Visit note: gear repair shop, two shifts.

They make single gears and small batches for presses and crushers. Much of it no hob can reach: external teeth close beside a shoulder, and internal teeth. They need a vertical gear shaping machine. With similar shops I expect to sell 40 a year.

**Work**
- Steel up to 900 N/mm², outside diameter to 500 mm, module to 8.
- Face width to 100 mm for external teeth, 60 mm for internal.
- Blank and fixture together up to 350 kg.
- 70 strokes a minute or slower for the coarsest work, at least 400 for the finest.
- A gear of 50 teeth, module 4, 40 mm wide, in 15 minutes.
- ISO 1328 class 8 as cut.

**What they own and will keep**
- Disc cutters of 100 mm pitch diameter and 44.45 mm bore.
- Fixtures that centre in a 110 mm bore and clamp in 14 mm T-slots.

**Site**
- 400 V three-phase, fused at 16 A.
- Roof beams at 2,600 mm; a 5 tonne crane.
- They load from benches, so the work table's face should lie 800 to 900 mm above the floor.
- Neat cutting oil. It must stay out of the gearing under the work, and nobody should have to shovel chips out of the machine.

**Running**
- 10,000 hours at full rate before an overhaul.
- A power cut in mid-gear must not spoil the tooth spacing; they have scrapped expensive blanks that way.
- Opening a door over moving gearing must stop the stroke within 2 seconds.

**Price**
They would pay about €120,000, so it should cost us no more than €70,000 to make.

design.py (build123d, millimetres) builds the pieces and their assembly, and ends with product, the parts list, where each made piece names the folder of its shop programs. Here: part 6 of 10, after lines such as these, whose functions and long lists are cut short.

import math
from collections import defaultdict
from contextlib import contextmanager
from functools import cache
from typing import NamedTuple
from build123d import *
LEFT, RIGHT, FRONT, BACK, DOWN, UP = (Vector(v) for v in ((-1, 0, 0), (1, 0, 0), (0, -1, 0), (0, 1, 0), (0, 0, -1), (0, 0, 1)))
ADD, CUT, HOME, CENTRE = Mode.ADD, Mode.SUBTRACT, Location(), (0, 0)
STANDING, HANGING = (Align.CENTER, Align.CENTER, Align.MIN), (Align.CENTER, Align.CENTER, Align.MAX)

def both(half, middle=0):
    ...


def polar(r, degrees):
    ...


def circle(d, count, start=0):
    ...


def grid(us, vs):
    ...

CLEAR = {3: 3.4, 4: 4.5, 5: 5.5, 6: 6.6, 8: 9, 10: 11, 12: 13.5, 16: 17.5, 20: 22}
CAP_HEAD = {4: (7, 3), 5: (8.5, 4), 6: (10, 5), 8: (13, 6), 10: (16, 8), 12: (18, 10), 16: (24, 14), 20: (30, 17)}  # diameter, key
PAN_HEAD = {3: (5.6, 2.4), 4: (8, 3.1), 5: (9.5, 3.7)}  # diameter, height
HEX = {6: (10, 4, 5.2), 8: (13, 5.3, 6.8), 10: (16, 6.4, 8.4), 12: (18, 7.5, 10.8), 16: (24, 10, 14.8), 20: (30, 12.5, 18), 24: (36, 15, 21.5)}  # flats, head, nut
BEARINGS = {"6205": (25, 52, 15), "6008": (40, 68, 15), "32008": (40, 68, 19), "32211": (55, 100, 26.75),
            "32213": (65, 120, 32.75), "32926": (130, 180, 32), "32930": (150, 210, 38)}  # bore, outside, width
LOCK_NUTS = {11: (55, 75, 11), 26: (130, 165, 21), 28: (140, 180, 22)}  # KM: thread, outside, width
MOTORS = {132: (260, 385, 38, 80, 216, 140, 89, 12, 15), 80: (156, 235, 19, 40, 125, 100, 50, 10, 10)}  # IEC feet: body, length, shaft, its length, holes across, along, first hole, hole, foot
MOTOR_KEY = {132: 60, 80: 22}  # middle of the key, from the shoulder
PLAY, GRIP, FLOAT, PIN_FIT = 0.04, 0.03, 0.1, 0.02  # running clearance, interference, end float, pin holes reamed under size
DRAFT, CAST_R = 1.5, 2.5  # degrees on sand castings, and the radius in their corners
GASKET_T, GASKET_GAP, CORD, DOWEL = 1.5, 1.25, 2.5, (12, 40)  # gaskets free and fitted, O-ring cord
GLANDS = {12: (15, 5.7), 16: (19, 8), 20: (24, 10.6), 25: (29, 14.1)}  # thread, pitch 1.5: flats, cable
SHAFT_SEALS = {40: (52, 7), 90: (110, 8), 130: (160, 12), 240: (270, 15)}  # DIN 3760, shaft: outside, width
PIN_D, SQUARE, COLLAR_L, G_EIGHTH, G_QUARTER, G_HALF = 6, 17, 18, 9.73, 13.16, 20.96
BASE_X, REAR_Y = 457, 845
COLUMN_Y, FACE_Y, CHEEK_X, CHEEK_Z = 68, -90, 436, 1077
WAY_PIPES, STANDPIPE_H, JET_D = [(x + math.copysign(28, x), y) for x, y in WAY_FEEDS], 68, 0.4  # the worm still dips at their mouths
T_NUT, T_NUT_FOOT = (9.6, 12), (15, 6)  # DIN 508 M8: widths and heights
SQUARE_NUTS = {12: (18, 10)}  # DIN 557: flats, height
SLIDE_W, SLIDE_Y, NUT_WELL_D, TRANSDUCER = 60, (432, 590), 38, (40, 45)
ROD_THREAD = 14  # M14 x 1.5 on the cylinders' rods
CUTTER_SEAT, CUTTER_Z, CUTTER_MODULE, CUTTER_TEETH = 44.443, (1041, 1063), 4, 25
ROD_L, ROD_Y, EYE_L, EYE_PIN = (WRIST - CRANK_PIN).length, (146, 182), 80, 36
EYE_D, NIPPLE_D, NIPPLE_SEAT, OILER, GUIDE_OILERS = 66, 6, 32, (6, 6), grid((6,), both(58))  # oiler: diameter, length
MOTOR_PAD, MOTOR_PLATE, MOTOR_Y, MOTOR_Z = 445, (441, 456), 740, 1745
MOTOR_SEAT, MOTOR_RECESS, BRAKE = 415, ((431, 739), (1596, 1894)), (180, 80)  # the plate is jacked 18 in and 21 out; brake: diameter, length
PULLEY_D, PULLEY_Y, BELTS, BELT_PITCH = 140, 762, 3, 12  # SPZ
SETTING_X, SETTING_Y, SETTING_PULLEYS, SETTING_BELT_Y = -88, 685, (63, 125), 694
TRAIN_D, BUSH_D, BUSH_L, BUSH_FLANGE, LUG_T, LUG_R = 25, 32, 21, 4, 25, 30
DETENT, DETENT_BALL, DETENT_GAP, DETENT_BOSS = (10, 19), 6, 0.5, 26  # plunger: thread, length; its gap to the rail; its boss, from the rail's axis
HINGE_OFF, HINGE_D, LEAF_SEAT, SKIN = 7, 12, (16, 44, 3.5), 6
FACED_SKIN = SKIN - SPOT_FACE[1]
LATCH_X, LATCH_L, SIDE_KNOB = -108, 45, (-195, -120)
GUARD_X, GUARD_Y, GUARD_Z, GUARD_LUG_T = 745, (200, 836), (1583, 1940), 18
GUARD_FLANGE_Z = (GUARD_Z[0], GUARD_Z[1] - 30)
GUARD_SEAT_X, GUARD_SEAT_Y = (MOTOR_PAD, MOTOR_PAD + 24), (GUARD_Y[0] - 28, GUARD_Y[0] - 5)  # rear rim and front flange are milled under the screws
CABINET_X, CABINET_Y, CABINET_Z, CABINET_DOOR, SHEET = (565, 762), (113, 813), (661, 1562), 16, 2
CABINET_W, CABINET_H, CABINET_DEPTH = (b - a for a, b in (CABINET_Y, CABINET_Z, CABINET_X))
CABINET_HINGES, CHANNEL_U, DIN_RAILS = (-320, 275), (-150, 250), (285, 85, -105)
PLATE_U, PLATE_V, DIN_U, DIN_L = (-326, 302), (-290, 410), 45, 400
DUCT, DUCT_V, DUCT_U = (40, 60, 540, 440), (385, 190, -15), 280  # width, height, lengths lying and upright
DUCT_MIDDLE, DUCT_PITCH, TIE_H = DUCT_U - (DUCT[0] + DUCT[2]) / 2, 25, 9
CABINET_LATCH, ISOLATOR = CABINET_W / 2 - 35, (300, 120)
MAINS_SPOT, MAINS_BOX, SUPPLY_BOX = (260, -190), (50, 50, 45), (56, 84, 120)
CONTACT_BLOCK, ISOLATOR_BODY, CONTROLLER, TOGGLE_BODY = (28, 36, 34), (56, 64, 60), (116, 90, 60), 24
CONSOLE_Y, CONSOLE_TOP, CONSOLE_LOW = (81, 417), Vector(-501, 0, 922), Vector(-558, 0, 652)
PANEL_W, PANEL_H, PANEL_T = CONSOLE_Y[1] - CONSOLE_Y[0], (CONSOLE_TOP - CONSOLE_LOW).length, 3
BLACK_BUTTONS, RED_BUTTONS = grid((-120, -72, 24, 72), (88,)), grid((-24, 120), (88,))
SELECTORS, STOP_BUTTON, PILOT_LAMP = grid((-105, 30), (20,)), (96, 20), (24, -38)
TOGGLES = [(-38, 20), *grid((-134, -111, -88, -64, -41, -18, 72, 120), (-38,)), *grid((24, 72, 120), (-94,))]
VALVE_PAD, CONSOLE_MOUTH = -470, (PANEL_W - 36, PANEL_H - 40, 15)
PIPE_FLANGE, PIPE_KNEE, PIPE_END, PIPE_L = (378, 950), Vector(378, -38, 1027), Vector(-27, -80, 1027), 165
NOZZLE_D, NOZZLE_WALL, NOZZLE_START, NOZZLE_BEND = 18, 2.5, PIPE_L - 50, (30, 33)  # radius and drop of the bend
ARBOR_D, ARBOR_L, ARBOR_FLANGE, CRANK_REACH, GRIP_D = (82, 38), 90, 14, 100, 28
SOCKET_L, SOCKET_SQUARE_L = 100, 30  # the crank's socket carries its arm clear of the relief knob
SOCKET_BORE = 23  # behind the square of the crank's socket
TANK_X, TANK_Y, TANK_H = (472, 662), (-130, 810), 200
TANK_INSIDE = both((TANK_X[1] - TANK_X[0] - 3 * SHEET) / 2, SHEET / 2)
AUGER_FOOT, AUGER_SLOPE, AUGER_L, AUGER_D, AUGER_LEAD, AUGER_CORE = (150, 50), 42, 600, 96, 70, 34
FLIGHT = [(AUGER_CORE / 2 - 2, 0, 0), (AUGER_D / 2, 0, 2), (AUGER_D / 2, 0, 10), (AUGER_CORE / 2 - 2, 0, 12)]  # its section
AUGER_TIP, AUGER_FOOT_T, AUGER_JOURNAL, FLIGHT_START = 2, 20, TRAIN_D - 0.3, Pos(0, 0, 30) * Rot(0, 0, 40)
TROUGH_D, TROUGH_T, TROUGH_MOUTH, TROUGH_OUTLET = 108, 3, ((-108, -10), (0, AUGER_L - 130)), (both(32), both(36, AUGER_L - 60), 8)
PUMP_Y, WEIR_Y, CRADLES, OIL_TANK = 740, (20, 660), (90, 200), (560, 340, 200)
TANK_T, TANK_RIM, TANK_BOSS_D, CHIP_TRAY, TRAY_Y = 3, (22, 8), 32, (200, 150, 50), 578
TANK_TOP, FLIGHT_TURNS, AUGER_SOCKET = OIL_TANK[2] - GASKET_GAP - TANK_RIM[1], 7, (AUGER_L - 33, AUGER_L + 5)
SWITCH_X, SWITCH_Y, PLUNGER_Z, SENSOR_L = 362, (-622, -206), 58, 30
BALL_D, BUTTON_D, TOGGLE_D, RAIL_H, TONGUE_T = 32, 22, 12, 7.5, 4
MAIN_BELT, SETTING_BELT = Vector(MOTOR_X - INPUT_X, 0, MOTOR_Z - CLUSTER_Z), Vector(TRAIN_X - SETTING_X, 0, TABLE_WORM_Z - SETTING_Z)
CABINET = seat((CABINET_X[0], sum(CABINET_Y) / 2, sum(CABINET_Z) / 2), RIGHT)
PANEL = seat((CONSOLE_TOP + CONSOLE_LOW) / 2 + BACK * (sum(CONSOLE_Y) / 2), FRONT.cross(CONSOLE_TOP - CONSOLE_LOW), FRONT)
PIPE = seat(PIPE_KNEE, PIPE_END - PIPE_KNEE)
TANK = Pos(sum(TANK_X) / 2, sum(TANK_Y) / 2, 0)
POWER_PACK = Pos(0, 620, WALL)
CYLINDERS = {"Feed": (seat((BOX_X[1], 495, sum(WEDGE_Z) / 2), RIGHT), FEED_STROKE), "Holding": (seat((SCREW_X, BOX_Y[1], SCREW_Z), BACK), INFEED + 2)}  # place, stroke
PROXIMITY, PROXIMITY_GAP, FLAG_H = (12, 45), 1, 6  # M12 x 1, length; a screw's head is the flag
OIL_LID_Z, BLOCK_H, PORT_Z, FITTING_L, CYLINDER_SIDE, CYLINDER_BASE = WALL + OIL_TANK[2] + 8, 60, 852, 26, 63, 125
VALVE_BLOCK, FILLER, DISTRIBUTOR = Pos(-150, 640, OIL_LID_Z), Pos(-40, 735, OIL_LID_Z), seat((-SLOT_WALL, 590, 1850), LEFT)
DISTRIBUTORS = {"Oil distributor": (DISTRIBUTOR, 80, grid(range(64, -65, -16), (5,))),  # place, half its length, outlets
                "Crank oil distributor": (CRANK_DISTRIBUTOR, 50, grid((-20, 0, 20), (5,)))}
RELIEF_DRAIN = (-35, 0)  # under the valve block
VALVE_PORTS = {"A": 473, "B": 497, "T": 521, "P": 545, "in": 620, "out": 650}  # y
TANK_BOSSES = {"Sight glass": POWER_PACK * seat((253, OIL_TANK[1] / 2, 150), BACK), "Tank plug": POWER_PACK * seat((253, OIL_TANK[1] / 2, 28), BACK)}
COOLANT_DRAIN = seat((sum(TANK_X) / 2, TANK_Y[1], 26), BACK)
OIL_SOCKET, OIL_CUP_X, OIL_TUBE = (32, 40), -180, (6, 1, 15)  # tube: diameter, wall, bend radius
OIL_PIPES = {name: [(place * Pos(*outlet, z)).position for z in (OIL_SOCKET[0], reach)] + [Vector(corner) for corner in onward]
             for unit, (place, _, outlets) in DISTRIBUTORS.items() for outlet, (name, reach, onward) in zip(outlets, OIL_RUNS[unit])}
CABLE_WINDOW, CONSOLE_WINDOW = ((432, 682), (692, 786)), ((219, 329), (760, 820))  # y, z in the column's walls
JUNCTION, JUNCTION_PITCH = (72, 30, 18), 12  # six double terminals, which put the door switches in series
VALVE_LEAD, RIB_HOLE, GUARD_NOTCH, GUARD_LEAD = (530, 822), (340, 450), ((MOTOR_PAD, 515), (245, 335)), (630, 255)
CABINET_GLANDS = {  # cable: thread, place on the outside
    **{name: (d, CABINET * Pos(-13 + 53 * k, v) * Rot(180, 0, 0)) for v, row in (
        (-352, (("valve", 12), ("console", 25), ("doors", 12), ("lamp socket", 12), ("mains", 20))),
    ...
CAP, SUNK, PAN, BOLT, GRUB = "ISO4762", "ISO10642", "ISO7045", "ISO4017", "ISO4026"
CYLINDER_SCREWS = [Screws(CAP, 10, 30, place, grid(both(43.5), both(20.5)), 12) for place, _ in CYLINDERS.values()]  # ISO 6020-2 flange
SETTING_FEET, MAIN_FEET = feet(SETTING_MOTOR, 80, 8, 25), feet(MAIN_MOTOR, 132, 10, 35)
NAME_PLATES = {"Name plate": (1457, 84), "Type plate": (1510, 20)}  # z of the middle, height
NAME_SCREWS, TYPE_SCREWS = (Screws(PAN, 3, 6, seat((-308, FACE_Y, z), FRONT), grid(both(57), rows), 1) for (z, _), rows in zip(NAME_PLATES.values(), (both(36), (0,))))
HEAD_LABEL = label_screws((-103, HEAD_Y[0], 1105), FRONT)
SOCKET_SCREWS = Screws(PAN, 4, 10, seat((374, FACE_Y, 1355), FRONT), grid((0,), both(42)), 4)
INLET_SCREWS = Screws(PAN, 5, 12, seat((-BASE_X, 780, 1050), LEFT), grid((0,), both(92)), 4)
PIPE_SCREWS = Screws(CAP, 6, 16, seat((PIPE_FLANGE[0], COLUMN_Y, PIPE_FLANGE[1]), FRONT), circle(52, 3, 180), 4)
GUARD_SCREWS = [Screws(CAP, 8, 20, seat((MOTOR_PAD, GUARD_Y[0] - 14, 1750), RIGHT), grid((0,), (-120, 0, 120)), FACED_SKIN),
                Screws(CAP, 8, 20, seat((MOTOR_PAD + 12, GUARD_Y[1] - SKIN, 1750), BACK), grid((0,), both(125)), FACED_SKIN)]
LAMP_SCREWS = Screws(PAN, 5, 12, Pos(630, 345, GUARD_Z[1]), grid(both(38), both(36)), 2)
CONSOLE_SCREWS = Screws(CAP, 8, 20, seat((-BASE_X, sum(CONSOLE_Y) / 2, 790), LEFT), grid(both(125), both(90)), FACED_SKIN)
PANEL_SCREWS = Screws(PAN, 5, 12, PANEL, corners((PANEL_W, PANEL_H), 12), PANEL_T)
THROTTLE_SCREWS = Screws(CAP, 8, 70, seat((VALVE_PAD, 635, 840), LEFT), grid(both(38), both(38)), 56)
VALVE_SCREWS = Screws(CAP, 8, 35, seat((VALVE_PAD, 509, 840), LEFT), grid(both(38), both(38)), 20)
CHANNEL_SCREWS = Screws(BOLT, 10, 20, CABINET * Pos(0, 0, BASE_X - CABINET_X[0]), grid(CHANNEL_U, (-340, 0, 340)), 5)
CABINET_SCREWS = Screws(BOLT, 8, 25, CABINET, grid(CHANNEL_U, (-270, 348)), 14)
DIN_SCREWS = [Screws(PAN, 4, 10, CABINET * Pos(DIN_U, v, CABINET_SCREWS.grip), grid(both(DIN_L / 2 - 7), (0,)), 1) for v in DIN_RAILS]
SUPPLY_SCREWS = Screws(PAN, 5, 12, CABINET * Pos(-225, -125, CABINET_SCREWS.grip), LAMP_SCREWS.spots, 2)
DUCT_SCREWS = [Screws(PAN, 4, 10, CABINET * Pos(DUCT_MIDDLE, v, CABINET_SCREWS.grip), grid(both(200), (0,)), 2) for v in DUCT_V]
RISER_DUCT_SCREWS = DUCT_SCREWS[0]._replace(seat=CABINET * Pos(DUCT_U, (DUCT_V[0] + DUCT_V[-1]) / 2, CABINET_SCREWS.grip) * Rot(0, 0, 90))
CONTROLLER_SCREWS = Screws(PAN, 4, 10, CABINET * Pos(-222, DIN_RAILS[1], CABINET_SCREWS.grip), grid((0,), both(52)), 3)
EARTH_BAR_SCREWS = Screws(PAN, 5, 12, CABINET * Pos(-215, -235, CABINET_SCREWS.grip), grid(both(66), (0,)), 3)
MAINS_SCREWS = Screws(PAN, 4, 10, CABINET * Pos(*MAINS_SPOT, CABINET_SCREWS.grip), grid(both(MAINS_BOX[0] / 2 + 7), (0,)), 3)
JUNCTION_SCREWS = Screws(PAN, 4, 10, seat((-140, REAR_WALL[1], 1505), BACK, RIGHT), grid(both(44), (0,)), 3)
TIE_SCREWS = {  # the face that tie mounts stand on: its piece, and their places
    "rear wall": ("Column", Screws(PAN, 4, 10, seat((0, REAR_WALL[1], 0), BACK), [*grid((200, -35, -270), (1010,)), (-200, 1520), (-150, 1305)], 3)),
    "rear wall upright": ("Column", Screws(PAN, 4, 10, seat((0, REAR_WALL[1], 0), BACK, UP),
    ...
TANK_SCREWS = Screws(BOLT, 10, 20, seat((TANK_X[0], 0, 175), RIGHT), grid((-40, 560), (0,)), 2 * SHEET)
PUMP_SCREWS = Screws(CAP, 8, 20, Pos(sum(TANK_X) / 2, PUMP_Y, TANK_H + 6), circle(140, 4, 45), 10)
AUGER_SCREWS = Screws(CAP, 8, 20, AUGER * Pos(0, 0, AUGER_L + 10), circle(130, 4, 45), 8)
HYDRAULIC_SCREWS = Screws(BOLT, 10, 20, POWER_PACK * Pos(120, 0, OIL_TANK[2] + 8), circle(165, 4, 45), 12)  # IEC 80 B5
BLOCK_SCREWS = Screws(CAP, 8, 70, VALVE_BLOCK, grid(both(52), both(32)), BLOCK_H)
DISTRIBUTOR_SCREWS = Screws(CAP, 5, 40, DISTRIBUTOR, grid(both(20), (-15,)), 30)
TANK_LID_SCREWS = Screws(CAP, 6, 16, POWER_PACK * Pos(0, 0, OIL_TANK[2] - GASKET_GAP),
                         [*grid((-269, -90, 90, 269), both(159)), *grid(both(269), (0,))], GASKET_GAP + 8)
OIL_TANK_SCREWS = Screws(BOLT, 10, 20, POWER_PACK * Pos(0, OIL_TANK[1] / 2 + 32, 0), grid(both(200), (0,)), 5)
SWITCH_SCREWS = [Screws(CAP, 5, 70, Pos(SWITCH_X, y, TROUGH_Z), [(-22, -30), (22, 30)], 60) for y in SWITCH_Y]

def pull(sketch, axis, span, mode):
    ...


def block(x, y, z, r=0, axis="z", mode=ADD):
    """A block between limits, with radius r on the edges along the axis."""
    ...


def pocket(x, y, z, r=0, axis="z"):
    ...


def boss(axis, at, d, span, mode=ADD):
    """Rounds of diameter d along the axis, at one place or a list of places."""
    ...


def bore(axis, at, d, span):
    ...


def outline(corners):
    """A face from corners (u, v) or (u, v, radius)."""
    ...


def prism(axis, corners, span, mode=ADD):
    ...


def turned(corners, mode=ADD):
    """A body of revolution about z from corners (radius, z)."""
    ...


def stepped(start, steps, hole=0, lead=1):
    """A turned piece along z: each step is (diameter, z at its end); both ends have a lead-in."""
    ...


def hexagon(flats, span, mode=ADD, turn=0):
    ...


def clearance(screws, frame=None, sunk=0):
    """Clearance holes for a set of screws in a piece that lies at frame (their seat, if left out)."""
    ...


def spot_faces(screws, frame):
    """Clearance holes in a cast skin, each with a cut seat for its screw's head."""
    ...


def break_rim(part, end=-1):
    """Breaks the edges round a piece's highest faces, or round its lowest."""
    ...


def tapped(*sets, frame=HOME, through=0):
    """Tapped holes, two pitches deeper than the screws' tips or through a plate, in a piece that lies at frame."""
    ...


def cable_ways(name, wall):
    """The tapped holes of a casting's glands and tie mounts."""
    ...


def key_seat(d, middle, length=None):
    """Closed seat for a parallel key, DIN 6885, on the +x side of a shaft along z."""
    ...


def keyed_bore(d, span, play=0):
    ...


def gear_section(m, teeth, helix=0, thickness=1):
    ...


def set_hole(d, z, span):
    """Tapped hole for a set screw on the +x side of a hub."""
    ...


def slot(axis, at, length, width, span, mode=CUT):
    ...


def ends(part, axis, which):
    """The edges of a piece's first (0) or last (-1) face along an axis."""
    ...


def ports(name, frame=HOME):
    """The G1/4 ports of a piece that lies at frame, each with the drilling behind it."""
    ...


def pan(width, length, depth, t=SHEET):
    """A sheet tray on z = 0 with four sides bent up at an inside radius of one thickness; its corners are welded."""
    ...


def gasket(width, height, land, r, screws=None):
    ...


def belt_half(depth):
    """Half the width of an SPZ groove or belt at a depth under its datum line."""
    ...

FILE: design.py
@cache
def make_motor_guard():
    (front, rear), (low, top) = GUARD_Y, GUARD_Z
    with BuildPart() as p:
        for inset, mode in ((0, ADD), (SKIN, CUT)):
            with BuildPart(mode=mode) as shell:
                block((MOTOR_PAD, GUARD_X - inset), (front + inset, rear - inset), (low + inset, top - inset))
                fillet([e for e in shell.edges() if e.center().X > MOTOR_PAD + 1 and e.center().Z > low + inset + 1], 26 - inset)
        block((MOTOR_PAD, MOTOR_PAD + SKIN), (GUARD_SEAT_Y[0], front + 2), GUARD_FLANGE_Z)
        slot("x", grid((330, 520, 710), range(1670, 1851, 30)), 140, 10, (GUARD_X - SKIN, GUARD_X))
        pocket((MOTOR_PAD + FACED_SKIN, MOTOR_PAD + SKIN), GUARD_SEAT_Y, GUARD_FLANGE_Z)
        pocket(GUARD_SEAT_X, (rear - SKIN + FACED_SKIN, rear), GUARD_Z)
        for screws in GUARD_SCREWS:
            clearance(screws, HOME)
        pocket((MOTOR_PAD - 20, GUARD_NOTCH[0][1]), GUARD_NOTCH[1], (low, low + SKIN), 15)
        tapped(LAMP_SCREWS)
        cable_ways("Motor guard", SKIN)
    return p.part


def name_plate(name, screws):
    with BuildPart() as p:
        block(both(62.5), both(NAME_PLATES[name][1] / 2), (0, screws.grip), 2)
        clearance(screws)
    return p.part


@cache
def make_name_plate():
    return name_plate("Name plate", NAME_SCREWS)


@cache
def make_type_plate():
    return name_plate("Type plate", TYPE_SCREWS)


@cache
def make_label():
    with BuildPart() as p:
        block(both(19), both(10), (0, 1), 1)
        clearance(HEAD_LABEL)
    return p.part


# ---------------------------------------------------------------- console and cabinet

@cache
def make_console():
    top, low, lean = CONSOLE_TOP, CONSOLE_LOW, (-BASE_X - CONSOLE_LOW.X) * math.tan(math.radians(DRAFT))
    with BuildPart() as p:
        prism("y", [(-BASE_X, 642 - lean), (low.X, 642, 4), (low.X, low.Z), (top.X, top.Z), (top.X + 8, 945, 15), (VALVE_PAD, 959), (-BASE_X, 960)],
              (CONSOLE_Y[0] - 5, CONSOLE_Y[1] + 5))
        prism("z", [(-BASE_X, CONSOLE_Y[0] - lean), (low.X, CONSOLE_Y[0]), (low.X, CONSOLE_Y[1]), (-BASE_X, CONSOLE_Y[1] + lean)], (600, 1000), Mode.INTERSECT)
        add(console_hollow(), mode=CUT)
        spot_faces(CONSOLE_SCREWS, HOME)
        tapped(PANEL_SCREWS, through=14)
    return p.part


def console_hollow(beyond=1):
    """The room in the console with its two openings, which reach beyond its faces."""
    top, low, back, frame = CONSOLE_TOP, CONSOLE_LOW, -BASE_X - SKIN, 11
    with BuildPart() as p:
        prism("y", [(back, 650), (low.X + frame, 650), (top.X + frame, top.Z), (top.X + 16, 940), (back, 951)], (CONSOLE_Y[0] + SKIN, CONSOLE_Y[1] - SKIN))
        fillet(p.edges(), 3)
        block((back - 1, beyond - BASE_X), *CONSOLE_WINDOW, 20, "x")
        with BuildSketch(Plane(PANEL).offset(-frame - 1)) as mouth:
            RectangleRounded(*CONSOLE_MOUTH)
        extrude(mouth.sketch, amount=frame + 1 + beyond)
    return p.part


@cache
def make_button_panel():
    with BuildPart() as p:
        block(both(PANEL_W / 2 - 1), both(PANEL_H / 2 - 1), (0, PANEL_T), 10)
        break_rim(p)
        bore("z", [*BLACK_BUTTONS, *RED_BUTTONS, *SELECTORS, STOP_BUTTON, PILOT_LAMP], 22.5, (0, PANEL_T))
        bore("z", TOGGLES, 12.2, (0, PANEL_T))
        clearance(PANEL_SCREWS)
    return p.part


@cache
def make_cabinet_channel():
    depth, t = CABINET_X[0] - BASE_X, CHANNEL_SCREWS.grip
    with BuildPart() as p:
        prism("y", [(25, 0), (-30, 0, 2 * t), (-30, -depth, 2 * t), (25, -depth), (25, t - depth), (t - 30, t - depth, t), (t - 30, -t, t), (25, -t)], both(410))
        frame = CABINET * Pos(CHANNEL_U[0], 0)
        clearance(CHANNEL_SCREWS, frame)
        tapped(CABINET_SCREWS, frame=frame)
    return p.part


@cache
def make_cabinet():
    with BuildPart() as p:
        pan(CABINET_W, CABINET_H, CABINET_DEPTH)
        break_rim(p)
        bore("x", ISOLATOR, 22.5, (CABINET_W / 2 - SHEET, CABINET_W / 2))
        for d, place in CABINET_GLANDS.values():
            with Locations(CABINET.inverse() * place):
                Cylinder(d / 2 + 0.25, SHEET, align=HANGING, mode=CUT)
        clearance(CABINET_SCREWS)
    return p.part


@cache
def make_cabinet_door():
    with BuildPart() as p:
        pan(CABINET_W, CABINET_H, CABINET_DOOR)
        break_rim(p)
        bore("z", (CABINET_LATCH, 0), 12, (0, SHEET))
    return p.part


@cache
def make_latch_keeper():
    with BuildPart() as p:
        block((-18, 0), both(20), (0, 6))
    return p.part


@cache
def make_plate_spacer():
    with BuildPart() as p:
        stepped(SHEET, [(20, CABINET_SCREWS.grip - 3)], CLEAR[8], lead=0.5)
    return p.part


@cache
def make_mounting_plate():
    with BuildPart() as p:
        block(PLATE_U, PLATE_V, (CABINET_SCREWS.grip - 3, CABINET_SCREWS.grip), 5)
        clearance(CABINET_SCREWS)
        tapped(*DIN_SCREWS, *DUCT_SCREWS, RISER_DUCT_SCREWS, EARTH_BAR_SCREWS, SUPPLY_SCREWS, MAINS_SCREWS, CONTROLLER_SCREWS, TIE_SCREWS["plate"][1],
               frame=CABINET)
    return p.part


# ---------------------------------------------------------------- coolant, chips and oil

@cache
def make_pipe_flange():
    with BuildPart() as p:
        stepped(0, [(70, 10), (34, 22)], G_HALF)  # G1/2 port
        bore("z", CENTRE, 26.2, (0, 2))  # O-ring
        clearance(PIPE_SCREWS, sunk=6)
    return p.part


@cache
def make_coolant_pipe():
    with BuildPart() as p:
        stepped(10, [(G_HALF, 19), (18.4, 22), (27, PIPE_L)])
        hexagon(32, (PIPE_L - 6, PIPE_L + 20), turn=30)
        bore("z", CENTRE, 14, (0, PIPE_L))
        bore("z", CENTRE, NOZZLE_D + 0.25, (PIPE_L - 60, PIPE_L + 20))
        set_hole(6, PIPE_L + 8, (0, 20))
    return p.part


@cache
def make_nozzle_pipe():
    reach, (r, drop) = (PIPE_END - PIPE_KNEE).length, NOZZLE_BEND
    with BuildPart() as p:
        with BuildLine(Plane.YZ) as run:
            FilletPolyline((0, NOZZLE_START), (0, reach), (-drop, reach), radius=r)
        with BuildSketch(Plane.XY.offset(NOZZLE_START)):
            Circle(NOZZLE_D / 2)
            Circle(NOZZLE_D / 2 - NOZZLE_WALL, mode=CUT)
        sweep(path=run.line)
    return p.part


@cache
def make_coolant_tank():
    """Folded with three sides; the fourth, toward the bed, is welded in."""
    half = (TANK_X[1] - TANK_X[0]) / 2
    with BuildPart() as p:
        pan(2 * half, TANK_Y[1] - TANK_Y[0], TANK_H)
        pocket((-half, TANK_INSIDE[0]), both(TANK_Y[1]), (0, TANK_H))
        break_rim(p)
        with Locations(TANK.inverse() * COOLANT_DRAIN):
            Cylinder(11, SHEET, align=HANGING, mode=CUT)
    return p.part


@cache
def make_tank_side():
    with BuildPart() as p:
        block(TANK_Y, [z - TANK_SCREWS.seat.position.Z for z in (0, TANK_H)], (0, TANK_SCREWS.grip))
        clearance(TANK_SCREWS)
    return p.part


@cache
def make_tank_weir():
    with BuildPart() as p:
        block(TANK_INSIDE, (20, TANK_H - 5), (0, SHEET))
    return p.part


@cache
def make_pump_plate():
    with BuildPart() as p:
        block(both((TANK_X[1] - TANK_X[0]) / 2), both(66), (-6, 0), 3)
        bore("z", CENTRE, 104, (-6, 0))
        tapped(PUMP_SCREWS, frame=PUMP_SCREWS.seat)
    return p.part


@cache
def make_auger_trough():
    across, along, r = TROUGH_OUTLET
    with BuildPart() as p:
        stepped(0, [(TROUGH_D, AUGER_L)], TROUGH_D - 2 * TROUGH_T, lead=0)
        pocket(both(TROUGH_D), *TROUGH_MOUTH)
        pocket(across, (0, TROUGH_D), along, r, "y")  # the chips fall into the tray
    return p.part


@cache
def make_auger_flange():
    with BuildPart() as p:
        stepped(-10, [(150, 0)], TROUGH_D - 2 * TROUGH_T, lead=0)
        tapped(AUGER_SCREWS, frame=AUGER_SCREWS.seat)
    return p.part


@cache
def make_auger_foot():
    with BuildPart() as p:  # its bush takes the auger's weight and thrust
        stepped(0, [(TROUGH_D - 2 * TROUGH_T, AUGER_FOOT_T)], BUSH_D, lead=0)
    return p.part


@cache
def make_auger_cradle():
    with BuildPart() as p:
        block(TANK_INSIDE, (20, 75), (0, 6))
        bore("z", CENTRE, TROUGH_D, (0, 6))
    return p.part


@cache
def make_chip_auger():
    blade = Face(Wire.make_polygon(FLIGHT))
    flight = Solid.sweep(blade, Wire([Edge.make_helix(AUGER_LEAD, FLIGHT_TURNS * AUGER_LEAD, AUGER_CORE)]), is_frenet=True)
    with BuildPart() as p:
        stepped(AUGER_TIP, [(AUGER_JOURNAL, AUGER_FOOT_T + BUSH_FLANGE), (AUGER_CORE, AUGER_SOCKET[1])])
        add(FLIGHT_START * flight)
        keyed_bore(MOTORS[80][2], AUGER_SOCKET)
        bore("z", CENTRE, 26, (AUGER_SOCKET[0], AUGER_SOCKET[0] + 10))  # run-out of the slotting tool
        set_hole(6, AUGER_L - 14, (0, AUGER_CORE))
    return p.part


@cache
def make_chip_tray():
    with BuildPart() as p:  # the oil drains back through its floor
        pan(*CHIP_TRAY)
        slot("z", grid(both(42), range(-45, 46, 15)), 60, 2.5, (0, SHEET))
    return p.part


@cache
def make_oil_tank():
    with BuildPart() as p:
        pan(*OIL_TANK[:2], TANK_TOP, TANK_T)
        with Locations(*(POWER_PACK.inverse() * place for place in TANK_BOSSES.values())):
            Cylinder(11, TANK_T, align=HANGING, mode=CUT)
    return p.part


@cache
def make_oil_tank_rim():
    (width, length, _), (land, t) = OIL_TANK, TANK_RIM
    with BuildPart() as p:
        block(both(width / 2), both(length / 2), (-t, 0), 6)
        pocket(both(width / 2 - land), both(length / 2 - land), (-t, 0), 6)
        tapped(TANK_LID_SCREWS, frame=TANK_LID_SCREWS.seat, through=t)
    return p.part


@cache
def make_tank_gasket():
    return gasket(*OIL_TANK[:2], TANK_RIM[0], 6, TANK_LID_SCREWS)


@cache
def make_tank_boss():
    with BuildPart() as p:  # G1/2 port
        stepped(0, [(TANK_BOSS_D, 16)], G_HALF)
    return p.part


@cache
def make_oil_tank_lid():
    with BuildPart() as p:
        block(both(OIL_TANK[0] / 2), both(OIL_TANK[1] / 2), (OIL_TANK[2], OIL_TANK[2] + 8), 6)
        bore("z", (HYDRAULIC_SCREWS.seat.position.X, 0), 131, (OIL_TANK[2], OIL_TANK[2] + 8))
        for place, d in ((VALVE_BLOCK, 30), (VALVE_BLOCK * Pos(*RELIEF_DRAIN), 14), (FILLER, G_HALF)):
            at = place.position - POWER_PACK.position
            bore("z", (at.X, at.Y), d, (OIL_TANK[2], at.Z))
        tapped(HYDRAULIC_SCREWS, BLOCK_SCREWS, frame=POWER_PACK)
        clearance(TANK_LID_SCREWS, POWER_PACK)
        ports("Oil tank lid", POWER_PACK)
    return p.part


@cache
def make_oil_tank_foot():
    with BuildPart() as p:
        t = OIL_TANK_SCREWS.grip
        prism("x", [(-32, 50), (-32, 0, 2.5 * t), (14, 0), (14, t), (t - 32, t, 1.5 * t), (t - 32, 50)], both(230))
        clearance(OIL_TANK_SCREWS)
    return p.part


# ---------------------------------------------------------------- tools that lie in the trough

@cache
def make_work_arbor():
    with BuildPart() as p:
        stepped(0, [(ARBOR_D[0], ARBOR_FLANGE), (ARBOR_D[1], ARBOR_L)], lead=0)
        bore("z", circle(62, 6), 9, (0, ARBOR_FLANGE))
        bore("z", CENTRE, 10, (ARBOR_L - 20, ARBOR_L))
    return p.part


def socket_square():
    """The corners of the crank's square hole."""
    flat, short = SQUARE / 2 + FLOAT, 7.2
    return [corner for u, v in ((1, 1), (-1, 1), (-1, -1), (1, -1)) for corner in [(u * flat, v * short), (u * short, v * flat)][::u * v]]


@cache
def make_crank_socket():
    with BuildPart() as p:
        stepped(0, [(GRIP_D, SOCKET_L)])
        pull(outline(socket_square()), "z", (0, SOCKET_SQUARE_L), CUT)
        bore("z", CENTRE, SOCKET_BORE, (SOCKET_SQUARE_L, SOCKET_L))
    return p.part


@cache
def make_clamp_strap():
    with BuildPart() as p:
        block(both(35), both(12), (0, 20), 4)
        bore("z", grid((-22, 0, 22), (0,)), CLEAR[12], (0, 20))
    return p.part


# ---------------------------------------------------------------- standard parts

@cache
def make_screw(standard, d, length):
    with BuildPart() as p:
        boss("z", CENTRE, d, (-length, 0))
        if standard == CAP:
            boss("z", CENTRE, CAP_HEAD[d][0], (0, d))
            hexagon(CAP_HEAD[d][1], (d / 2, d), CUT)
        elif standard == SUNK:
            Cone(d / 2, 1.12 * d, 0.62 * d, align=HANGING)
            hexagon(CAP_HEAD[d][1] - 1, (-d / 2, 0), CUT)
        elif standard == PAN:
            across, high = PAN_HEAD[d]
            turned([(0, 0), (across / 2, 0), (across / 2, high / 2), (0.43 * across, 0.8 * high), (0.3 * across, high), (0, high)])
            pocket(both(d / 2), both(d / 10), (high / 2, high))
            pocket(both(d / 10), both(d / 2), (high / 2, high))
        elif standard == BOLT:
            hexagon(HEX[d][0], (0, HEX[d][1]))
        elif standard == GRUB:
            hexagon(d / 2, (-d / 2, 0), CUT)
    return p.part


@cache
def make_nut(d, thin=False):
    span = (0, d / 2 if thin else HEX[d][2])
    with BuildPart() as p:
        hexagon(HEX[d][0], span)
        bore("z", CENTRE, d, span)
    return p.part


@cache
def make_square_nut(d):
    flats, height = SQUARE_NUTS[d]
    with BuildPart() as p:
        block(both(flats / 2), both(flats / 2), (0, height))
        bore("z", CENTRE, d, (0, height))
    return p.part


@cache
def make_t_nut():
    with BuildPart() as p:
        for width, height in (T_NUT, T_NUT_FOOT):
            block(both(T_NUT_FOOT[0] / 2), both(width / 2), (0, height))
        bore("z", CENTRE, SETTING_FEET.d, (0, T_NUT[1]))
    return p.part


@cache
def make_lock_nut(size):
    d, outside, width = LOCK_NUTS[size]
    with BuildPart() as p:
        turned([(d / 2, 0), (d / 2 + 6, 0), (outside / 2, 3), (outside / 2, width), (d / 2, width)])
        with PolarLocations(outside / 2, 4):
            Box(7, 9, width, align=STANDING, mode=CUT)
    return p.part


@cache
def make_pin(length):
    with BuildPart() as p:
        stepped(0, [(PIN_D, length)], lead=0.6)
    return p.part


@cache
def make_key(width, height, length):
    with BuildPart() as p:
        with BuildSketch(Plane.YZ):
            SlotOverall(length, width, rotation=90)
        extrude(amount=height)
    return p.part


@cache
def make_ring(hole, outside, width):
    with BuildPart() as p:
        stepped(0, [(outside, width)], hole, lead=0)
    return p.part


@cache
def make_flanged_bush():
    with BuildPart() as p:
        stepped(-BUSH_L, [(BUSH_D, 0), (40, BUSH_FLANGE - FLOAT)], TRAIN_D, lead=0.5)
    return p.part


@cache
def make_bearing_ring(name, outer):
    """A taper roller bearing has the back of its cone on z = 0."""
    d, outside, width = BEARINGS[name]
    race, rise = d / 2 + 0.16 * (outside - d), (outside - d) / 6 * name.startswith("3")
    wall = (outside if outer else d) / 2
    track = [(race + r, width / 2 + z) for r, z in ((0, -3), (2, -3), (2, 3), (0, 3))] * (not rise)  # the balls in their deep groove
    with BuildPart() as p:
        turned([(wall, 0), (race + rise, 0), *track, (race, width), (wall, width)])
    return p.part


@cache
def make_follower_stud(roller):
    race, rib, end = roller.collar[0] + 2, roller.d / 2 + 9.5, roller.width + 2
    with BuildPart() as p:
        stepped(-roller.stud[1], [(roller.stud[0], -roller.collar[1]), (roller.collar[0] - PLAY / 2, 0), (rib, 1), (race, end - 1), (rib, end)], lead=0)
        hexagon(8, (end - 6, end), CUT)
    return p.part


@cache
def make_follower_ring(roller):
    with BuildPart() as p:
        stepped(1, [(roller.d, roller.width + 1)], roller.collar[0] + 2, lead=0.5)
    return p.part


@cache
def make_disc_springs(length):
    count, t = 6, 2.5
    rise = (length - count * t) / count
    with BuildPart() as p:
        for k in range(count):
            (wide, narrow), z = ((25, 12.7), (12.7, 25))[k % 2], k * (t + rise)
            step = math.copysign(1, wide - narrow)
            turned([(wide, z), (wide, z + t), (narrow + step, z + t + rise), (narrow, z + t + rise), (narrow, z + rise), (wide - step, z)])
    return p.part

def v_belt(diameters, apart):
    """An SPZ belt round a pulley at the origin and one on +x."""
    near, far = (d / 2 for d in diameters)
    wrap = math.degrees(math.acos((near - far) / apart))
    a, d = (Vector(polar(near, side * wrap)) for side in (1, -1))
    b, c = (Vector(polar(far, side * wrap)) + RIGHT * apart for side in (1, -1))
    section = outline([(depth - near, side * belt_half(depth)) for side, depth in ((-1, -2), (-1, 6), (1, 6), (1, -2))])
    with BuildPart() as p:
        with BuildLine() as run:
            RadiusArc((-near, 0), a, near)
            Line(a, b)
            ThreePointArc(b, (apart + far, 0), c)
            Line(c, d)
            RadiusArc(d, (-near, 0), near)
        sweep(Plane.XZ * section, path=run.wire())
    return p.part


@cache
def make_main_belt():
    return v_belt((PULLEY_D, PULLEY_D), MAIN_BELT.length)


@cache
def make_setting_belt():
    return v_belt(SETTING_PULLEYS, SETTING_BELT.length)


@cache
def make_cutter():
    height, r = CUTTER_Z[1] - CUTTER_Z[0], CUTTER_MODULE * (CUTTER_TEETH / 2 + 1)
    edge = gear_section(CUTTER_MODULE, CUTTER_TEETH)
    with BuildPart() as p:  # 6 degrees of clearance behind the cutting edges
        pull(edge, "z", (0, height), ADD)
        Cone(r + FLOAT, r - height * math.tan(math.radians(6)), height, align=STANDING, mode=Mode.INTERSECT)
        bore("z", CENTRE, CUTTER_SEAT + 0.007, (0, height))
    return p.part


@cache
def make_drain_plug():
    with BuildPart() as p:
        stepped(-14, [(20, 0), (28, 4)], lead=0)
        hexagon(19, (4, 12))
    return p.part


@cache
def make_tank_plug(window=False):
    with BuildPart() as p:
        stepped(-12, [(G_HALF, 0), (26, 3)], lead=0)
        hexagon(22, (3, 9))
        if window:
            for span in ((-12, 4), (7, 9)):
                bore("z", CENTRE, 15, span)
    return p.part


@cache
def make_metering_plug():
    with BuildPart() as p:
        stepped(-8, [(6, 0), (7.5, STANDPIPE_H)], JET_D, lead=0)
        hexagon(8, (STANDPIPE_H - 6, STANDPIPE_H))
        bore("z", CENTRE, 3, (6, STANDPIPE_H))
    return p.part


@cache
def make_eye_bush():
    width = ROD_Y[1] - ROD_Y[0]
    with BuildPart() as p:
        add(make_ring(EYE_PIN, EYE_PIN + 8, width))
        bore("y", (0, width / 2), 4, (0, EYE_PIN))
    return p.part


@cache
def make_grease_nipple():
    with BuildPart() as p:
        turned([(0, -5), (NIPPLE_D / 2, -5), (NIPPLE_D / 2, 3), (2.4, 4), (2.4, 6), (3.25, 8), (2.4, 10), (0, 10)])
        hexagon(7, (0, 3))
    return p.part


@cache
def make_ball_oiler():
    with BuildPart() as p:
        stepped(-OILER[1], [(OILER[0], 0)], 2.5, lead=0.3)
    return p.part


@cache
def make_detent_body():
    with BuildPart() as p:
        stepped(0, [DETENT], lead=0.8)
        bore("z", CENTRE, DETENT_BALL + 0.1, (0, 12))
        hexagon(5, (DETENT[1] - 4, DETENT[1]), CUT)
    return p.part


@cache
def make_detent_ball():
    with BuildPart() as p:
        Sphere(DETENT_BALL / 2)
    return p.part


@cache
def make_proximity_switch():
    with BuildPart() as p:
        stepped(0, [PROXIMITY], lead=0.5)
    return p.part


@cache
def make_sensor_nut():
    with BuildPart() as p:
        hexagon(17, (0, 4))
        bore("z", CENTRE, PROXIMITY[0], (0, 4))
    return p.part


@cache
def make_dowel(size):
    with BuildPart() as p:
        stepped(0, [size], lead=1.2)
    return p.part


@cache
def make_o_ring(hole):
    with BuildPart() as p:
        Torus((hole + CORD) / 2, CORD / 2)
    return p.part


@cache
def make_shaft_seal(d):
    """Its back lies on z = 0, and its lip faces the oil."""
    (outside, width), r = SHAFT_SEALS[d], d / 2
    with BuildPart() as p:
        turned([(r + 1, 0), (outside / 2, 0), (outside / 2, width), (outside / 2 - 1.5, width), (outside / 2 - 1.5, 1.5), (r + 2.5, 1.5),
                (r + 2.5, 0.85 * width), (r + 0.6, 0.85 * width), (r - 0.2, 0.7 * width)])
    return p.part


@cache
def make_ball_knob():
    with BuildPart() as p:
        with Locations((0, 0, BALL_D / 2 - 2)):
            Sphere(BALL_D / 2)
        split(bisect_by=Plane.XY)
        bore("z", CENTRE, 10, (0, 20))
    return p.part


@cache
def make_pull_knob(d):
    with BuildPart() as p:
        turned([(0, -12), (4, -12), (4, 0), (7, 0), (5, 12), (d / 2, 16, 3), (d / 2, 28, 7), (0, 28)])
    return p.part


@cache
def make_latch_knob():
    shoulder = -LATCH_L - FLOAT
    with BuildPart() as p:
        stepped(shoulder - TONGUE_T - 7, [(6, shoulder), (11.9, 0), (20, 14)], lead=0)
        block(both(4), both(4), (shoulder - TONGUE_T + 0.5, shoulder))
        prism("z", [(*polar(r, 36 * k + 18), round_off) for k, (r, round_off) in enumerate([(27, 4), (18, 14)] * 5)], (14, 28))
        fillet(ends(p, Axis.Z, -1), 2)
    return p.part


@cache
def make_cabinet_lock():
    shoulder = -LATCH_L - FLOAT
    with BuildPart() as p:  # turned by a square key
        stepped(shoulder - TONGUE_T - 7, [(6, shoulder), (11.9, 0), (26, 8)], lead=0)
        block(both(4), both(4), (shoulder - TONGUE_T + 0.5, shoulder))
        bore("z", CENTRE, 17, (2, 8))
        block(both(4), both(4), (2, 8))
    return p.part


@cache
def make_hinge_half(side):
    """A weld-on hinge along y: the lower half (-1) has the pin, the upper half (1) the socket."""
    with BuildPart() as p:
        boss("y", CENTRE, HINGE_D, (0, side * 40))
        prism("y", [(0, side * 4), (HINGE_OFF - 2, side), (HINGE_OFF, side), (HINGE_OFF, side * 9)], (0, side * 40))
        boss("y", CENTRE, PIN_D + FLOAT * (side > 0), (0, 25), CUT if side > 0 else ADD)
    return p.part


@cache
def make_crank_handle():
    with BuildPart() as p:
        stepped(0, [(GRIP_D, 28)])
        prism("z", [(0, -11), (CRANK_REACH + 9, -8, 7), (CRANK_REACH + 9, 8, 7), (0, 11)], (16, 26))
        pocket(both(SQUARE / 2 + FLOAT), both(SQUARE / 2 + FLOAT), (0, 28))
        with BuildPart(mode=Mode.PRIVATE) as grip:
            turned([(0, 0), (7, 0), (5, 14, 20), (GRIP_D / 2, 36, 20), (GRIP_D / 2, 66, 12), (6, 80, 5), (0, 80)])
        add(Pos(CRANK_REACH, 0, 26) * grip.part)
    return p.part


# ---------------------------------------------------------------- motors, pumps, cylinders and valves

@cache
def make_motor_case(size):
    """A foot motor with its shaft's shoulder on z = 0 and its feet toward -y."""
    body, length, shaft, _, across, along, first, hole, foot = MOTORS[size]
    r, fins = body / 2, (55 - length, -25)
    with BuildPart() as p:
        turned([(0, -length), (r - 10, -length, 18), (r - 10, -14, 10), (shaft, 0), (0, 0)])
        with BuildSketch() as ribs:
            with PolarLocations(r - 8, 13, 30, 165, endpoint=True):
                Rectangle(16, 4)
        pull(ribs.sketch, "z", fins, ADD)
        block((r - 30, r + 42), both(0.3 * size), both(0.4 * size, -first - along / 2), 6, "x")
        if size == 132:
            boss("z", CENTRE, BRAKE[0], (-length - BRAKE[1], -length))
        for side in (-1, 1):
            prism("z", [(side * x, y) for x, y in ((across / 2 + 1.5 * hole, -size), (across / 2 + 1.5 * hole, foot - size), (across / 2 - 1.5 * hole, foot - size),
                                                   (across / 2 - 1.5 * hole, -size / 2), (across / 4, -size / 2), (across / 4, -size))],
                  both(along / 2 + 1.5 * hole, -first - along / 2))
        bore("y", grid(both(across / 2), (-first, -first - along)), hole, (-size, foot - size))
        bore("z", CENTRE, shaft + 2, (-60, 0))
    return p.part


@cache
def make_motor_shaft(size):
    d, length = MOTORS[size][2:4]
    with BuildPart() as p:
        stepped(-60, [(d + 2, 0), (d, length)])
        key_seat(d, MOTOR_KEY[size])
    return p.part


def flanged_motor(screws, flange, d, length):
    """A motor that stands on its flange at z = 0, with its terminal box on +x."""
    turned([(0, 0), (flange / 2, 0), (flange / 2, screws.grip), (d / 2 - 8, screws.grip), (d / 2 - 8, 45), (d / 2, 50), (d / 2, length, 15), (0, length)])
    block((d / 2 - 15, d / 2 + 32), both(30), both(35, length - 80), 5, "x")
    clearance(screws)


@cache
def make_auger_motor_case():
    with BuildPart() as p:
        flanged_motor(AUGER_SCREWS, 150, 112, 200)
        bore("z", CENTRE, MOTORS[80][2] + 2, (0, 60))
    return p.part


@cache
def make_hydraulic_pump():
    with BuildPart() as p:
        flanged_motor(HYDRAULIC_SCREWS, 200, 144, 240)
        stepped(-185, [(24, -150), (84, -60), (110, -3.5), (130, 0)], lead=0)
        ports("Hydraulic pump", HYDRAULIC_SCREWS.seat)
    return p.part


@cache
def make_coolant_pump():
    with BuildPart() as p:
        flanged_motor(PUMP_SCREWS, 160, 116, 185)
        stepped(-180, [(100, -140), (54, 0)], lead=0)
        ports("Coolant pump", PUMP_SCREWS.seat)
    return p.part


@cache
def make_cylinder_case(name):
    """Bore 40, with its front flange on z = 0."""
    place, stroke = CYLINDERS[name]
    length, side = CYLINDER_BASE + stroke, both(CYLINDER_SIDE / 2)
    with BuildPart() as p:
        block(both(55), side, (0, CYLINDER_SCREWS[0].grip))
        boss("z", CENTRE, 50, (0, length))
        boss("z", grid(both(23), both(23)), 8, (0, length))
        for z in ((0, 50), (length - 38, length)):
            block(side, side, z, 3)
        if name == "Feed":
            boss("z", CENTRE, TRANSDUCER[0], (length, length + TRANSDUCER[1]))
        bore("z", CENTRE, 18, (0, length - 20))
        clearance(CYLINDER_SCREWS[0])
        ports(f"{name} cylinder case", place)
    return p.part


@cache
def make_cylinder_rod(out, inside):
    with BuildPart() as p:
        stepped(-out - 18, [(ROD_THREAD, -out), (18 - PLAY, inside)])
    return p.part


@cache
def make_valve_block():
    with BuildPart() as p:
        block(both(62), both(42), (0, BLOCK_H), 4)
        boss("z", (0, -16), 48, (BLOCK_H, BLOCK_H + 110))  # filter
        boss("x", (0, 30), 28, (-120, 0))  # relief valve
        boss("y", (0, 32), 52, (0, 68))  # gauge
        boss("z", RELIEF_DRAIN, 12, (-110, 0))  # from the relief valve to below the oil
        bore("z", RELIEF_DRAIN, 9, (-110, 20))
        clearance(BLOCK_SCREWS)
        ports("Valve block", VALVE_BLOCK)
    return p.part


@cache
def make_oil_distributor(name):
    place, half, outlets = DISTRIBUTORS[name]
    with BuildPart() as p:
        block(both(half), both(22), (0, DISTRIBUTOR_SCREWS.grip), 3)
        boss("z", outlets, 12, (0, OIL_SOCKET[1]))
        bore("z", outlets, OIL_TUBE[0], OIL_SOCKET)
        bore("z", outlets, 3, (15, OIL_SOCKET[0]))
        bore("x", (2, 15), 6, both(half - 10))
        clearance(DISTRIBUTOR_SCREWS)
        ports(name, place)
    return p.part


@cache
def make_oil_pipe(name):
    (d, wall, radius), way = OIL_TUBE, OIL_PIPES[name]
    with BuildPart() as p:
        with BuildLine() as run:
            start = way[0]
            for corner, onward in zip(way[1:], way[2:]):
                into, out = (corner - start).normalized(), (onward - corner).normalized()
                back = radius * math.tan(math.radians(into.get_angle(out) / 2))
                Line(start, corner - into * back)
                start = TangentArc(corner - into * back, corner + out * back, tangent=into) @ 1
            Line(start, way[-1])
        with BuildSketch(Plane(way[0], z_dir=way[1] - way[0])):
            Circle(d / 2)
            Circle(d / 2 - wall, mode=CUT)
        sweep(path=run.line)
    return p.part


@cache
def make_pipe_fitting():
    with BuildPart() as p:
        stepped(-12, [(G_QUARTER, FITTING_L)], lead=0)
        hexagon(19, (0, 7))
        hexagon(17, (12, FITTING_L))
        bore("z", CENTRE, 7, (-12, FITTING_L))
    return p.part


@cache
def make_breather(d):
    with BuildPart() as p:
        turned([(0, -10), (d / 2, -10), (d / 2, 0), (0.8 * d, 0), (0.8 * d, d, 4), (0, d)])
    return p.part


def valve_passages(screws, *ways):
    """Each way joins two ports at a depth; each port has a recess for its O-ring."""
    for *names, depth in ways:
        us = [screws.seat.position.Y - VALVE_PORTS[name] for name in names]
        bore("z", grid(us, (PORT_Z - screws.seat.position.Z,)), 20.2, (0, 2))
        bore("z", grid(us, (PORT_Z - screws.seat.position.Z,)), 7, (0, depth + 4))
        bore("x", (PORT_Z - screws.seat.position.Z, depth), 6, us)


@cache
def make_throttle_valve():
    t = THROTTLE_SCREWS.grip
    with BuildPart() as p:
        block(both(50), both(50), (0, t + 8), 8)
        stepped(t, [(62, t + 20), (38, t + 44)], lead=2)
        boss("y", (0, t + 33), 10, (-62, 0))
        clearance(THROTTLE_SCREWS, sunk=8)
        valve_passages(THROTTLE_SCREWS, ("in", "out", 20))
    return p.part


@cache
def make_direction_valve():
    t = VALVE_SCREWS.grip
    with BuildPart() as p:
        block(both(50), both(50), (0, t + 8), 8)
        boss("z", [(0, 18), *grid(both(20), (-22,))], 20, (t, t + 20))
        clearance(VALVE_SCREWS, sunk=8)
        valve_passages(VALVE_SCREWS, ("P", "A", 20), ("B", "T", 9))
    return p.part


@cache
def make_swivel_elbow():
    """Two elbows and their union, about the upper knee."""
    drop, reach = PIPE_FLANGE[1] - PIPE_KNEE.Z, COLUMN_Y - PIPE_KNEE.Y
    with BuildPart() as p:
        for d, mode in ((30, ADD), (15, CUT)):
            with Locations((0, 0, 0), (0, 0, drop)):
                Sphere(d / 2 + 1, mode=mode)
            boss("z", CENTRE, d, (drop, 0), mode)
            boss("y", (0, drop), d - 1, (0, reach - 22), mode)
            boss("y", (0, drop), min(d - 1, G_HALF), (reach - 22, reach - 10), mode)
            with Locations(Pos(-PIPE_KNEE) * PIPE):
                Cylinder(d / 2 - 0.5, 22, align=STANDING, mode=mode)
        stepped(drop / 2 - 10, [(44, drop / 2 + 10)], 28, lead=2)
        with Locations(Pos(-PIPE_KNEE) * PIPE * Pos(0, 0, 9)):
            Cylinder(G_HALF / 2, 13, align=STANDING, mode=CUT)
    return p.part


# ---------------------------------------------------------------- electrics

@cache
def make_operator(d, height, wing=False):
    """The front of a 22 mm button, lamp or switch, on the panel's face at z = 0."""
    with BuildPart() as p:
        turned([(0, -16), (BUTTON_D / 2, -16), (BUTTON_D / 2, 0), (15, 0), (15, 8), (d / 2, 9), (d / 2, height, 3), (0, height)])
        if wing:
            block(both(4), both(d / 2 + 2), (height - 4, height + 12), 3)
    return p.part


@cache
def make_switch_block(width, height, depth):
    with BuildPart() as p:
        block(both(width / 2), both(height / 2), (-depth, 0), 3)
        bore("z", CENTRE, BUTTON_D, (-16, 0))
    return p.part


@cache
def make_toggle_switch():
    with BuildPart() as p:
        block(both(8), both(14), (-PANEL_T - 24, -PANEL_T), 2)
        turned([(0, -PANEL_T), (TOGGLE_D / 2, -PANEL_T), (TOGGLE_D / 2, 8), (2, 8), (3, 26, 2), (0, 26)])
    return p.part


@cache
def make_toggle_nut():
    with BuildPart() as p:
        hexagon(16, (0, 3))
        bore("z", CENTRE, TOGGLE_D, (0, 3))
    return p.part


@cache
def make_lamp_socket():
    with BuildPart() as p:
        block(both(35), both(37), (0, 36), 5)
        block(both(30), both(32), (36, 42), 4)
        block(both(8), both(48), (0, SOCKET_SCREWS.grip), 4)
        clearance(SOCKET_SCREWS)
    return p.part


@cache
def make_mains_inlet():
    with BuildPart() as p:
        block(both(10), both(100), (0, INLET_SCREWS.grip), 5)
        for y, depth in (((-15, 83), 42), ((-66, -15), 60), ((-83, -66), 46)):
            block(both(22), y, (0, depth), 3, "y")
        clearance(INLET_SCREWS)
    return p.part


@cache
def make_transformer():
    with BuildPart() as p:
        block(both(48), both(45), (0, LAMP_SCREWS.grip), 4)
        block(both(52), both(28), (LAMP_SCREWS.grip, 84), 3)
        block(both(28), both(42), (20, 104), 14, "x")
        clearance(LAMP_SCREWS)
    return p.part


@cache
def make_power_supply():
    width, height, depth = SUPPLY_BOX
    with BuildPart() as p:
        block(both(48), both(45), (0, SUPPLY_SCREWS.grip), 4)
        block(both(width / 2), both(height / 2), (0, depth), 3)
        clearance(SUPPLY_SCREWS)
    return p.part


@cache
def make_mains_terminals():
    width, height, depth = MAINS_BOX
    with BuildPart() as p:
        block(both(width / 2 + 13), both(8), (0, MAINS_SCREWS.grip), 3)
        block(both(width / 2), both(height / 2), (0, depth), 3)
        clearance(MAINS_SCREWS)
    return p.part


@cache
def make_limit_switch():
    with BuildPart() as p:
        block(both(35), both(40), (0, 66), 5)
        bore("x", (0, PLUNGER_Z), 10, (-35, -5))
        boss("y", (10, 38), 32, (-52, 0))
        boss("y", (10, 38), 24, (-70, 0))
        clearance(SWITCH_SCREWS[0], sunk=6)
    return p.part


@cache
def make_switch_plunger():
    with BuildPart() as p:
        boss("x", (0, PLUNGER_Z), 10 - FLOAT, (-50, -10))
        fillet(ends(p, Axis.X, 0), 4)
    return p.part


@cache
def make_door_switch():
    with BuildPart() as p:
        stepped(-SENSOR_L, [(12, -0.5)], lead=0.5)
    return p.part


@cache
def make_din_rail():
    half = [(13.5, 0), (13.5, RAIL_H - 1), (17.5, RAIL_H - 1), (17.5, RAIL_H), (12.5, RAIL_H), (12.5, 1)]
    with BuildPart() as p:  # TS 35
        prism("x", [*half, *((-y, z) for y, z in half[::-1])], both(DIN_L / 2))
        clearance(DIN_SCREWS[0])
    return p.part


@cache
def make_rail_unit(width, height, depth):
    """Switchgear that clips over the lips of a TS 35 rail."""
    half = [(height / 2, 4.5), (height / 2, 0.7 * depth), (height / 4, 0.7 * depth), (height / 4, depth)]
    with BuildPart() as p:
        prism("x", [*half, *((-y, z) for y, z in half[::-1])], both(width / 2))
        pocket(both(width), both(17.5), (RAIL_H - 1, RAIL_H))
        pocket(both(width), both(16.9), (0, RAIL_H))
    return p.part


@cache
def make_gland(d):
    flats, cable = GLANDS[d]
    with BuildPart() as p:
        turned([(0, -8), (d / 2, -8), (d / 2, 7), (flats / 2 - 0.5, 7), (flats / 2 - 0.5, d + 8, 4), (0, d + 8)])
        hexagon(flats, (0, 4))
        hexagon(flats, (7, d + 2))
        bore("z", CENTRE, cable, (-8, d + 8))
    return p.part


@cache
def make_gland_nut(d):
    with BuildPart() as p:
        hexagon(GLANDS[d][0] + 2, (0, 5))
        bore("z", CENTRE, d, (0, 5))
    return p.part


@cache
def make_tie_mount():
    with BuildPart() as p:
        block(both(11), both(8), (0, TIE_H), 2)
        pocket(both(5), both(8), (3, TIE_H))
        bore("z", CENTRE, CLEAR[4], (0, 3))
    return p.part


@cache
def make_duct(length):
    """Slotted wiring duct without its lid."""
    width, height = DUCT[:2]
    with BuildPart() as p:
        block(both(length / 2), both(width / 2), (0, height))
        pocket(both(length / 2), both(width / 2 - 2), (2, height))
        with BuildSketch() as slots:
            with GridLocations(DUCT_PITCH, 0, length // DUCT_PITCH, 1):
                Rectangle(19, width)
        pull(slots.sketch, "z", (10, height), CUT)
        for v in DUCT_V * (length == DUCT[3]):  # fingers broken out where the other ducts join
            pocket(both(width / 2 + 8, v - (DUCT_V[0] + DUCT_V[-1]) / 2), (0, width), (10, height))
        clearance(DUCT_SCREWS[0])
    return p.part


@cache
def make_earth_bar():
    with BuildPart() as p:
        block(both(74), both(6), (0, EARTH_BAR_SCREWS.grip))
        block(both(56), both(6), (0, 20))
        clearance(EARTH_BAR_SCREWS)
    return p.part


@cache
def make_terminal_block():
    length, width, height = JUNCTION
    with BuildPart() as p:
        block(both(length / 2 + 14), both(width / 2), (0, JUNCTION_SCREWS.grip), 3)
        block(both(length / 2), both(width / 2), (0, height), 1)
        clearance(JUNCTION_SCREWS)
    return p.part


@cache
def make_controller():
    width, height, depth = CONTROLLER
    with BuildPart() as p:
        block(both(width / 2), both(height / 2), (0, depth), 3)
        block(both(7), both(height / 2 + 13), (0, CONTROLLER_SCREWS.grip), 3)
        clearance(CONTROLLER_SCREWS)
    return p.part


@cache
def make_earth_stud():
    with BuildPart() as p:
        stepped(0, [(14, 3), (6, 16)], lead=0)
    return p.part


@cache
def make_door_seal():
    """A profile inside the cabinet's edge, whose lip the door presses."""
    with BuildPart() as p:
        for inset, span in ((SHEET, (CABINET_DEPTH - 12, CABINET_DEPTH)), (SHEET + 3, (CABINET_DEPTH, CABINET_DEPTH + CABINET_DOOR))):
            block(both(CABINET_W / 2 - inset), both(CABINET_H / 2 - inset), span, 4)
        pocket(both(CABINET_W / 2 - 10), both(CABINET_H / 2 - 10), (0, 2 * CABINET_DEPTH), 2)
    return p.part
